We keep hearing the same thing from garden centres and kitchen shops: people want one small pair of scissors for flower stems, herbs, twine, card and the odd chicken joint. Office scissors are too weak for that, and pruners are clumsy on herbs. I'd like us to make short, strong utility scissors, about 200,000 pairs a year. They should sell for around $12, so they can't cost us more than $2 to make.

Shut, they should be no longer than 185 mm, no wider than 100 mm, and weigh under 70 g. I want at least 35 mm of cutting edge. Deep in the blades, the cut should get at least four times the force of the hand, and at the tips no less than the hand gives. A strong person squeezes with about 15 kg, call it 147 N, sometimes right at the end of the grip, and that mustn't leave anything bent. Each loop has to take a thumb or three fingers, so at least 55 mm long and 22 mm across the middle inside, and be kind to the hand over a long session. I'd like left-handers to manage with them too.

They'll get wet, sappy and greasy, and people will rinse them and put them away damp, so no rust. Empty, they should close with less than 10 N at the loops, and they shouldn't work loose over the years or need the owner to adjust anything. They mustn't pinch skin when they snap shut.

## Design

## What the squeeze does

A thick stem pushed to the root of the edge has its middle about 15 mm from the pivot. Four times the hand's force there puts the middle of the grip at least 60 mm behind the pivot. The worst load is 147 N at the far end of the grip, which I put 94 mm back:

- Deep cut: 147 × 94 / 15 = 920 N at the edge. The pivot carries the sum, 920 + 147 = 1,070 N.
- Tips caught on something hard: 147 × 94 / 52 = 266 N at the tip.

## Dividing the length

| Layout | Result |
| --- | --- |
| Pivot halfway along 185 mm | The shortest loop allowed (55 mm inside, 7 mm rear band) has its middle 58 mm back. 58 / 15 = 3.9, just short |
| Second pivot and a link | Ample force, but more pieces and joints to pay for |
| **Short blades, long handles, one pivot** | Tip 52.5 mm ahead, middle of the loop 74 mm back: 4.9 at 15 mm, 1.4 at the tip |

The third layout takes only 165 mm. The full edge starts 13 mm from the pivot and leaves about 39 mm to cut with.

Both halves are the same part, one turned over. One blade die and one handle mould design then serve both sides, which the $2 limit favours, and either loop takes thumb or fingers.

## A stop that does not wear soft

Something must end the stroke before the loops meet. Plastic against plastic would creep and let the stop drift. A separate stop pin adds a piece. I use steel heels on the shanks, 29.5 to 34.2 mm behind the pivot.

Left flat, the ground shanks would slide past each other. Each shank is therefore cranked by 0.95 mm at 10 degrees, which centres it on the plane where the blades slide, and the heels meet edge to edge. By then the cutting edges have crossed right out to the tips.

## Steel where the hand squeezes

| Loop | Why it wins or loses |
| --- | --- |
| Steel core all round | About 120 mm more of 5 × 2.5 mm steel per half adds some 20 g to the pair: 79 g, over the limit |
| Short tang ending at 50 mm, soft plastic beyond | 147 × 44 mm / 100 mm³ = 65 MPa in the plastic, too much for a soft elastomer |
| Hard plastic loop | Can be strong enough, but is harsh on the fingers |
| **Soft loop, long tang in the inner bar** | Steel carries the squeeze; the outer band only opens the blades |

The tang runs to 97 mm behind the pivot, past the hand's last position. The plastic over it only passes the squeeze on. The loop opening is 64 mm long and about 24.5 mm across the middle.

## Blade sections

The strip is 2.5 mm thick and ground to 2.1 mm at the pivot. There are two places to watch:

- **Neck of the shank**, 6.8 mm wide: 147 × 69 mm / 19.3 mm³ = 525 MPa. A 5 mm neck would reach about 970.
- **Blade 12 mm behind the tip**, 5.7 mm wide and mostly bevel: 266 × 12 mm / 5.2 mm³ = 610 MPa.

Stainless 420 hardened to about 54 HRC yields near 1,400 MPa. I allow two thirds of that, 930. A 304 blade would resist rust better, but it cannot be hardened to hold an edge; plain carbon steel would rust.

The bevel has two facets. A wide one at 17 degrees thins the blade to 0.6 mm, and a narrow one at 55 degrees gives the edge enough metal for stems and joints. Each blade is ground with a bow of 0.2 mm toward the other (52² / (2 × 7,000)), so that the edges press together where they cross.

## A pivot nobody has to adjust

| Pivot | Why it wins or loses |
| --- | --- |
| Screw and nut | Adjustable, but needs threads, locking and setting by hand, and invites the owner to meddle |
| Plain rivet | Cheapest, but its grip depends on each blow, and wear leaves it slack |
| **Shoulder rivet with disc spring** | The shoulder's length sets the spring; the spring follows wear |

The rivet's knurl, 5.08 mm, is pressed into the front blade's 5 mm hole. The rear blade turns on a 4.92 mm shoulder. Shear is 1,070 / 19.0 mm² = 56 MPa.

The shoulder is 4.95 mm long. Less two blades of 2.1 mm, that leaves 0.75 mm for a spring 0.5 mm thick and 0.9 mm high when free. The spring is pressed by 0.15 mm, so it can follow that much wear, and has 0.25 mm left before it lies flat. I estimate its force at 194 N.

The pivot's lower end stands 4.15 mm from the sliding plane. The handles, 9 mm thick, reach 4.5 mm. But shut, the pair balances ahead of their thickest part, so on a table it can rock forward onto the rivet.

## Pieces and processes at 200,000 pairs

| Piece | Material | Process | What it asks of the shape |
| --- | --- | --- | --- |
| Blade, 2 | Stainless steel 420 | Stamped in a progressive die, hardened, tumbled, ground, passivated | One thickness, rounded corners, 3 mm smallest hole, a straight edge, facets that run out on the wheel's radius |
| Handle, 2 | Firm TPE, Shore 90 A | Injection moulded over the finished blade | Oval sections that draw both ways from the tang's middle plane |
| Rivet, 1 | Stainless 304 heading wire, unplated | Cold headed, groove and knurl rolled, tumbled, passivated; tail rolled over at assembly | Steps that shrink toward the tail, a thin tubular end |
| Disc spring, 1 | Stainless 301 | Bought, 12 × 5.2 × 0.5 mm | Standard size |
| Washer, 1 | Stainless 304 | Bought, 9 × 3.2 × 0.8 mm | Standard size |

Forged blades would need trimming and more grinding; stamping suits the cost limit better.

## Putting a pair together

1. Mould a handle on each finished blade and clip the runner.
2. Press the rivet into the front blade from its outer face.
3. Lay that half head down, oil the shoulder and inner face, and add the other half.
4. Drop on the disc spring, hollow side to the blade, then the washer.
5. Hold the washer against the shoulder and roll the hollow tail over it.
6. Oil the spring, check closing force, stop and tips, and make a test cut.

## Check against the brief

| Target | Verdict |
| --- | --- |
| 185 × 100 mm shut | Met: 165 × 88 mm |
| Under 70 g | Met: 59 g |
| 35 mm of edge | Met: about 39 mm |
| Force 4 times deep in, 1 at the tips | Met: 4.9 and 1.4, from the middle of the loop |
| 147 N leaves no bend | Met on nominal stress: about 610 to 630 MPa along the outer blade, the most anywhere in the steel halves, against 930. Local peaks at notches, estimated at 800, are to be tested |
| Loop 55 × 22 mm | Met: 64 × 24.5 mm |
| Kind to the hand | To be tested |
| Left-handers | To be tested. The loops fit, but the blades lap for a right hand; a left hand tends to push them apart, against the spring and the bow |
| No rust | Not shown. Blades, rivet, spring and washer are all stainless, but hardened 420 can still spot or pit when put away damp, above all in the pivot and at the handles' seams. Rinsing and damp storage must be tried before release; if the blades rust, they need a more resistant grade that still hardens. A plated steel rivet would miss it, as its tail is rolled after plating, which can crack the nickel. The stainless wire costs more, and rolling its harder tail has to be tried, as has the bare shoulder, which may gall in the blade once the oil is washed out |
| Sap, grease and food | Not shown. The TPE grade has to be chosen to stand oil and fat, and it, the steels and the pivot's oil to suit food. Whether the riveted pivot rinses clean has to be tried |
| Stems, herbs, twine, card, chicken joints | To be tested on each |
| Closes under 10 N | To be tested. Estimate: 4 N oiled, 8 N dry |
| Stays tight | To be tested; the spring follows 0.15 mm of wear |
| No pinching | Not met yet. At the rear the loops stand about 6 mm apart, as 147 N there bends each half in by an estimated 1.2 mm: 6 - 2 × 1.2 = 3.6 mm is left, where a gap of 3 mm would leave under 1. But the roots come within 1.2 mm at the clipped gates, and the bare heels meet. Soft plastic from the handles must cover the heels on both faces, and the roots, with these covers and the gates, must stay 3 mm apart even under the full squeeze. The covers need the place where the gates are, so the root, the gate and the mould's seal on the heels have to be worked out together; the new shape has to be tested for pinching, and adds a little weight and width |
| $2 to make | Not costed: the pieces, grinding and assembly must be priced before release. Served by like halves, stamped blades, a headed rivet and two standard bought parts |

Some weak spots stay open. The outer bands are soft and fold in if squeezed from outside; a trial at 147 N must show that they spring back, or they need more stiffness. The pivot cannot be adjusted or taken apart, so wear beyond the spring's reach ends the tool's life. A wear trial must show that this takes years, or the pivot needs a spring with more travel. Pivot play is 0.08 mm, and some pairs will exceed 0.10. The solid handles cool slowly in the mould.

The model below still has the bare heels and the close roots. I would not release it for tooling until both are changed and tried, the stainless rivet and damp storage are tried too, and the pair is priced.

design.py (build123d, millimetres) builds the pieces and their assembly, and ends with product, the parts list, where each made piece names the folder of its shop programs. Its other words: bodies: what moves as one, the first standing still; joins: how the copies of a body hold; joints: a tree, each at 0 in the pose drawn; holds_by: the pair that keeps a setting, or hand, or load; stops: copies that meet at the end of a range; order: each copy with the way it comes from, and how far; show: about six seconds of the product at work; stands: false if it is held, hung or bolted down; set: formed after fitting; yearly: how many are made in a year; spec: the ratings, loads, sizes and flows of such a product.

FILE: design.py
"""Short-bladed utility scissors: two like halves, one turned over, on a shoulder rivet."""
from functools import cache
from itertools import accumulate
from math import cos, pi, radians, sin, tan

from build123d import *


FAR = 100  # length of cutters that run past a piece

# Blade. Origin: the pivot, on the ground inner face; the tip points to -x, the edge to +y.
STRIP = 2.5
OUTER_STOCK, INNER_STOCK = 0.1, 0.3  # ground off the faces at the pivot; the bow leaves the inner face 0.1 of it at the tip
BLADE_T = STRIP - OUTER_STOCK - INNER_STOCK
PIVOT_D = 5  # pierced and shaved in the die
MOUTH_D, MOUTH_ANGLE = 5.7, 80  # the hole's coined chamfer on the outer face, which leads the rivet's knurl in
TIP_X, TIP_R = -52.5, 1.1
EDGE_Y, EDGE_ANGLE = 6.8, 5.9  # in the blank, the edge and the outer side of the shank are one line
EDGE_STOCK = 0.3  # the edge is ground back so far, past the sheared and tumbled rim
HEEL_X = (29.5, 34.2)  # the heels meet on y = 0 and stop the stroke
CORNER_R = STRIP / 2
# Facets of the bevel: angle, thickness left at the edge
WIDE_FACET, CUTTING_FACET = (17, 0.6), (55, 0)
RUN_OUT_X, RUN_OUT_R = -13, 10  # each facet is one plunge of a wide, straight wheel, and runs out on the radius dressed on its side
# Free, the inner face curves from the pivot toward the other blade, 0.2 at the tip, so that the edges press where they cross; drawn flat, as it lies shut
BOW_R = 7000
CRANK_X, CRANK_ANGLE, CRANK_R = 18, 10, 5  # brings heels and loops into one plane
CRANK_DROP = STRIP / 2 - INNER_STOCK
GROUND_X, GROUND_R = 17, 5  # end of the flat inner face, which runs out into the crank on the radius dressed on the wheel's side


def on_edge(x, ground=0):
    """A point of the blank's straight side, or of the edge that is ground into it."""
    return x, EDGE_Y - ground + x * tan(radians(EDGE_ANGLE))


# Corners of the blank: x, y, radius
BACK = [(TIP_X, -1.1, TIP_R), (-44, -3, 50), (2.7, -7, CORNER_R)]
SHANK = [(15.5, 0.4, 40), (27.3, 3.1, 4), (HEEL_X[0], 0, CORNER_R), (HEEL_X[1], 0, CORNER_R)]
# The tang follows the inner bar; a root notch, the hump that backs it and an end hook key the plastic
TANG_INNER = [(HEEL_X[1], 2.7, CORNER_R), (38, 3.5, 1.5), (40.5, 6.5, 2), (44, 5, 1.5), (54, 7, 40), (72, 6.2, 100), (96.5, 4.6, 2)]
TANG_OUTER = [(97, 9, 2), (91, 9.7, 1.5), (88, 8.2, 2), (85, 10.3, 1.5), (72, 11.7, 100),
              (54, 12.4, 60), (46, 12.2, 10), (39, 13.8, 10), (*on_edge(30), 10)]
OUTLINE = [*BACK, *SHANK, *TANG_INNER, *TANG_OUTER, (*on_edge(TIP_X), TIP_R)]
ANCHOR, ANCHOR_D = (35.5, 7.5), 3  # hole through which the plastic ties its two skins together

# Handle, in the blade's coordinates. Oval sections round the loop: outer point, inner point, thickness.
HANDLE_T, BAND_T = 9, 6.5  # the thickness flows from the tang to the outer band
LOOP = [
    ((26, 11), (42.3, 17.6), 8),  # front
    ((30.5, 20), (41.5, 21), 7),
    ((36, 29), (43, 25.5), BAND_T),  # outer band
    ((44.5, 37), (49, 31.5), BAND_T),
    ((55.5, 42), (58, 36), BAND_T),
    ((74.5, 44), (74, 38.5), BAND_T),
    ((86, 42.5), (85, 37), BAND_T),
    ((100, 38), (97, 32.5), BAND_T),
    ((108.5, 31.5), (103, 28), BAND_T),
    ((112.5, 20), (105.7, 21.5), 6.8),  # rear
    ((110, 10), (104.5, 16), 7.2),
    ((103.5, 4.3), (100.5, 12.5), 7.6),
    ((94.5, 3), (94.5, 11.4), 8),  # inner bar; a strong squeeze bends it in by 1.2 here
    ((81, 3), (82, 13), 8.5),
    ((70.5, 4), (71.5, 14), 8.8),
    ((56, 4.5), (57, 14.5), HANDLE_T),
    ((46, 3), (50, 14.4), HANDLE_T),
    ((37, 0.8), (46.3, 14.7), 8.8),  # root
    ((26, 4), (44, 15.6), 8.5),
]
FULLNESS = 2.5  # of the ovals: 2 would be an ellipse
DRAFT = 3  # at the parting line of an oval as high as wide; wider ones lean more
NOSE_X, NOSE_ANGLE = 35.5, 45  # slanted front face, where it crosses y = 0
NOSE_CROWN, NOSE_R = 0.6, 0.6  # its crown, which gives it draft, and its edge radius
NOSE_WASTE = (15, 25)  # depth and half width of what it cuts off the ring
GATE, GATE_D = (36.5, 0.6), 2.2  # where the runner is clipped off, at the root between the handles

# Rivet. Origin: under the head.
HEAD_D, HEAD_R = 8, 1.3
HEAD_H = 1.6
KNURL_D, KNURL_L = PIVOT_D + 0.08, 1.8  # fixes the rivet in the front blade
RELIEF_D, RELIEF_L = 4.7, 0.4  # groove under the head; with the hole's chamfer it takes what the knurl sheds
SHOULDER_D = PIVOT_D - 0.08  # the rear blade turns on it, oiled
LEAD = 0.2  # lead-in at the end of the knurl and of the shoulder
# The tail is a tube, rolled over on an orbital riveter; the force has to be tried, and must not upset the shoulder's end
TAIL_D, TAIL_BORE = 3.1, 2.1
SET_D, SET_H, SET_R = 4.6, 0.5, 0.4  # its rim as rolled
SPRING_BORE, SPRING_D, SPRING_T, SPRING_FREE = 5.2, 12, 0.5, 0.9  # disc spring DIN 2093
LIFT = 0.25  # the spring's travel in reserve, 0.18 in the tightest pair; it presses with 194 N, and takes up wear
SPRING_H = SPRING_T + LIFT
WASHER_BORE, WASHER_D, WASHER_T = 3.2, 9, 0.8  # ISO 7093-1 M3
# The shoulder's length is a size of the die, alike within 0.02 in a lot; the blades are ground to suit it within 0.01
SHOULDER_L = 2 * BLADE_T + SPRING_H
# The shank as headed, from the tail up to the head: radius, z
SHANK_STEPS = [(TAIL_D / 2, -SHOULDER_L), (SHOULDER_D / 2 - LEAD, -SHOULDER_L), (SHOULDER_D / 2, LEAD - SHOULDER_L),
               (SHOULDER_D / 2, -KNURL_L - LEAD), (KNURL_D / 2, -KNURL_L), (KNURL_D / 2, 0)]

MID_Z = HANDLE_T / 2  # the plane on which the blades slide; the handles lie on the floor
OPEN_ANGLE = 138  # here each loop meets the back of the other blade
HAND_FORCE, GRIP = 147, (94, 11.4)  # a strong hand, slid to the rear of the inner bar


@cache
def make_blade():
    with BuildPart() as blade:
        # the blank from above
        with BuildSketch():
            with BuildLine():
                FilletPolyline([c[:2] for c in OUTLINE], radius=[c[2] for c in OUTLINE], close=True)
            make_face()
            Circle(PIVOT_D / 2, mode=Mode.SUBTRACT)
            with Locations(ANCHOR):
                Circle(ANCHOR_D / 2, mode=Mode.SUBTRACT)
        extrude(amount=STRIP, both=True)

        # the strip from the side, with its crank
        run, lag = CRANK_DROP / tan(radians(CRANK_ANGLE)), STRIP * tan(radians(CRANK_ANGLE / 2))
        under = [(TIP_X - 1, -INNER_STOCK), (CRANK_X, -INNER_STOCK), (CRANK_X + run, -STRIP / 2), (FAR, -STRIP / 2)]
        over = [(x + lag, z + STRIP) for x, z in under]
        with BuildSketch(Plane.XZ):
            with BuildLine():
                FilletPolyline(under, radius=[CRANK_R, CRANK_R + STRIP])
                FilletPolyline(over, radius=[CRANK_R + STRIP, CRANK_R])
                Line(under[0], over[0])
                Line(under[-1], over[-1])
            make_face()
        extrude(amount=FAR, both=True, mode=Mode.INTERSECT)

        # ground outer and inner face
        split(bisect_by=Plane.XY.offset(BLADE_T), keep=Keep.BOTTOM)
        with BuildSketch(Plane.XZ):
            with Locations((GROUND_X + GROUND_R, 0)):
                RectangleRounded(FAR, FAR, GROUND_R, align=(Align.MAX, Align.MAX))
        extrude(amount=FAR, both=True, mode=Mode.SUBTRACT)

        # the pivot hole's chamfer
        with Locations((0, 0, BLADE_T)):
            CounterSinkHole(PIVOT_D / 2, MOUTH_D / 2, counter_sink_angle=MOUTH_ANGLE)

        # both facets: the wheel's profile, taken across the blade up the facet's slope
        along = Vector(1, 0).rotate(Axis.Z, EDGE_ANGLE)
        for angle, land in (WIDE_FACET, CUTTING_FACET):
            slope = Vector(0, -cos(radians(angle)), sin(radians(angle))).rotate(Axis.Z, EDGE_ANGLE)
            with BuildSketch(Plane((*on_edge(RUN_OUT_X, EDGE_STOCK), land), x_dir=along, z_dir=slope)):
                with Locations((RUN_OUT_R, 0)):
                    RectangleRounded(FAR, FAR, RUN_OUT_R, align=(Align.MAX, Align.MIN))
            extrude(amount=FAR, both=True, mode=Mode.SUBTRACT)
    return blade.part


def contour(turn):
    """The line round the loop through the same point of every oval: turn 0 is the outline, pi the opening."""
    reach = (abs(cos(turn)) ** FULLNESS + sin(turn) ** FULLNESS) ** (-1 / FULLNESS)
    up = reach * sin(turn)
    out = reach * cos(turn) * (1 - up * tan(radians(DRAFT)))
    middles = [(Vector(outer) + Vector(inner)) / 2 for outer, inner, _ in LOOP]
    points = [middle + (Vector(outer) - middle) * out + Vector(0, 0, up * t / 2) for middle, (outer, _, t) in zip(middles, LOOP)]
    run = accumulate((b - a).length for a, b in zip(middles, middles[1:] + middles[:1]))
    return Wire([Edge.make_spline(points, periodic=True, parameters=[0, *run])])


@cache
def make_loop():
    """The handle's outer body: a ring lofted from its outline over to its opening, mirrored at the parting line."""
    skin = Shell.make_loft([contour(pi * k / 12) for k in range(13)]).face()
    with BuildPart() as loop:
        add(Solid(Shell([skin, skin.mirror(Plane.XY)])))

        # the slanted front face
        high, (deep, wide) = HANDLE_T / 2 + NOSE_R, NOSE_WASTE
        with BuildSketch(Plane(Location((NOSE_X, 0, 0), (0, 0, NOSE_ANGLE)) * Plane.XZ.location)):
            with BuildLine():
                crown = ThreePointArc((NOSE_CROWN, -high), (0, 0), (NOSE_CROWN, high))
                Polyline(crown @ 0, (-deep, -high), (-deep, high), crown @ 1)
            make_face()
        extrude(amount=wide, both=True, mode=Mode.SUBTRACT)
        fillet(loop.faces().sort_by(SortBy.AREA)[0].edges(), NOSE_R)

        # the gate's scar
        with Locations(GATE):
            Cylinder(GATE_D / 2, GATE_D, rotation=(-90, 0, 0), align=(Align.CENTER, Align.CENTER, Align.MIN))
    return loop.part


def make_handle():
    with BuildPart() as handle:
        add(make_loop())
        add(make_blade(), mode=Mode.SUBTRACT)  # the tang's room
    return handle.part


def make_rivet():
    with BuildPart() as rivet:
        Cylinder(HEAD_D / 2, HEAD_H, align=(Align.CENTER, Align.CENTER, Align.MIN))
        fillet(rivet.edges().sort_by(Axis.Z)[-1], HEAD_R)

        # knurl, shoulder and tail
        with BuildSketch(Plane.XZ):
            Polygon((0, 0), (0, -SHOULDER_L - WASHER_T), (TAIL_D / 2, -SHOULDER_L - WASHER_T), *SHANK_STEPS, align=None)
        revolve(axis=Axis.Z)

        # the relief under the head
        with BuildSketch():
            Circle(HEAD_D / 2)
            Circle(RELIEF_D / 2, mode=Mode.SUBTRACT)
        extrude(amount=-RELIEF_L, mode=Mode.SUBTRACT)

        # the hollow tail and its rolled rim
        with BuildSketch(rivet.faces().sort_by(Axis.Z)[0]):
            Circle(SET_D / 2)
        extrude(amount=SET_H)
        with BuildSketch(Plane.XY.offset(-SHOULDER_L)):
            Circle(TAIL_BORE / 2)
        extrude(amount=-FAR, mode=Mode.SUBTRACT)
        fillet(rivet.edges().group_by(Axis.Z)[0], SET_R)
    return rivet.part


def make_disc_spring():
    """As fitted: its inner rim stands on the washer, its outer rim presses on the rear blade."""
    with BuildPart() as spring:
        with BuildSketch(Plane.XZ):
            Polygon((SPRING_BORE / 2, 0), (SPRING_D / 2, LIFT), (SPRING_D / 2, SPRING_H), (SPRING_BORE / 2, SPRING_T), align=None)
        revolve(axis=Axis.Z)
    return spring.part


def make_washer():
    with BuildPart() as washer:
        with BuildSketch():
            Circle(WASHER_D / 2)
            Circle(WASHER_BORE / 2, mode=Mode.SUBTRACT)
        extrude(amount=WASHER_T)
    return washer.part


if __name__ == "__main__":
    blade, handle = make_blade(), make_handle()
    front, rear = Location((0, 0, MID_Z)), Location((0, 0, MID_Z), (180, 0, 0))
    assembly = Compound(children=[
        front * blade,  # Blade-1
        rear * blade,  # Blade-2
        front * handle,  # Handle-1
        rear * handle,  # Handle-2
        Location((0, 0, MID_Z + BLADE_T)) * make_rivet(),  # Rivet-1
        Location((0, 0, MID_Z + BLADE_T - SHOULDER_L)) * make_disc_spring(),  # Disc spring-1
        Location((0, 0, MID_Z + BLADE_T - SHOULDER_L - WASHER_T)) * make_washer(),  # Washer-1
    ])

product = {
    "name": "Short-bladed utility scissors",
    "yearly": 200000,
    "pieces": {
        "Blade": {"folder": "blade", "material": "stainless steel 420", "finish": "stainless steel"},
        "Handle": {"folder": "handle", "material": "TPE", "finish": "#cc121c plastic"},  # a firm grade, Shore 90 A
        "Rivet": {"folder": "rivet", "material": "stainless steel 304", "finish": "stainless steel", "set": True},  # heading wire
        "Disc spring": {"bought": f"disc spring DIN 2093, {SPRING_D} x {SPRING_BORE} x {SPRING_T}, free height {SPRING_FREE}",
                        "material": "stainless spring steel 301", "finish": "stainless steel", "grams": 0.36},
        "Washer": {"bought": "large washer ISO 7093-1, 3.2 x 9 x 0.8, 200 HV", "material": "stainless steel 304", "finish": "stainless steel", "grams": 0.35},
    },
    "bodies": {"rear half": ["Blade-2", "Handle-2", "Disc spring-1"], "front half": ["Blade-1", "Handle-1", "Rivet-1", "Washer-1"]},
    "joins": [["Handle-1", "Blade-1", "overmould"], ["Handle-2", "Blade-2", "overmould"],
              ["Rivet-1", "Blade-1", "press"], ["Rivet-1", "Washer-1", "stake"]],
    # The pivot and the inner faces are oiled; empty, the loops close with about 4 N
    "joints": [{"name": "open", "type": "hinge", "on": "rear half", "moves": "front half", "at": [0, 0, MID_Z], "axis": [0, 0, 1],
                "range": [0, OPEN_ANGLE], "holds_by": ["Disc spring-1", "Washer-1"]}],
    "stops": [{"joint": "open", "at": 0, "between": ["Blade-1", "Blade-2"]},
              {"joint": "open", "at": OPEN_ANGLE, "between": ["Handle-1", "Blade-2"]}],
    "order": [
        {"put": ["Blade-2"]},
        {"put": ["Handle-2"], "from": [1, 0, 0], "travel": 75},
        {"group": "front", "steps": [{"put": ["Blade-1"]}, {"put": ["Handle-1"], "from": [1, 0, 0], "travel": 75},
                                     {"put": ["Rivet-1"], "from": [0, 0, 1], "travel": 12}]},
        {"put": ["@front"], "from": [0, 0, 1], "travel": 15},
        {"put": ["Disc spring-1"], "from": [0, 0, -1], "travel": 6},
        {"put": ["Washer-1"], "from": [0, 0, -1], "travel": 6},
    ],
    "show": [{"move": {"open": 70}, "seconds": 1.4}, {"move": {"open": 0}, "seconds": 1},
             {"move": {"open": 40}, "seconds": 0.9}, {"move": {"open": 0}, "seconds": 0.9},
             {"move": {"open": 40}, "seconds": 0.9}, {"move": {"open": 0}, "seconds": 0.9}],
    "stands": True,
    "spec": {"size": [165, 88, None], "grams": 59,
             "loads": [{"joint": "open", "newtons": HAND_FORCE},
                       {"on": "Handle-1", "newtons": HAND_FORCE, "way": [0, -1, 0], "at": [*GRIP, MID_Z]}]},
}
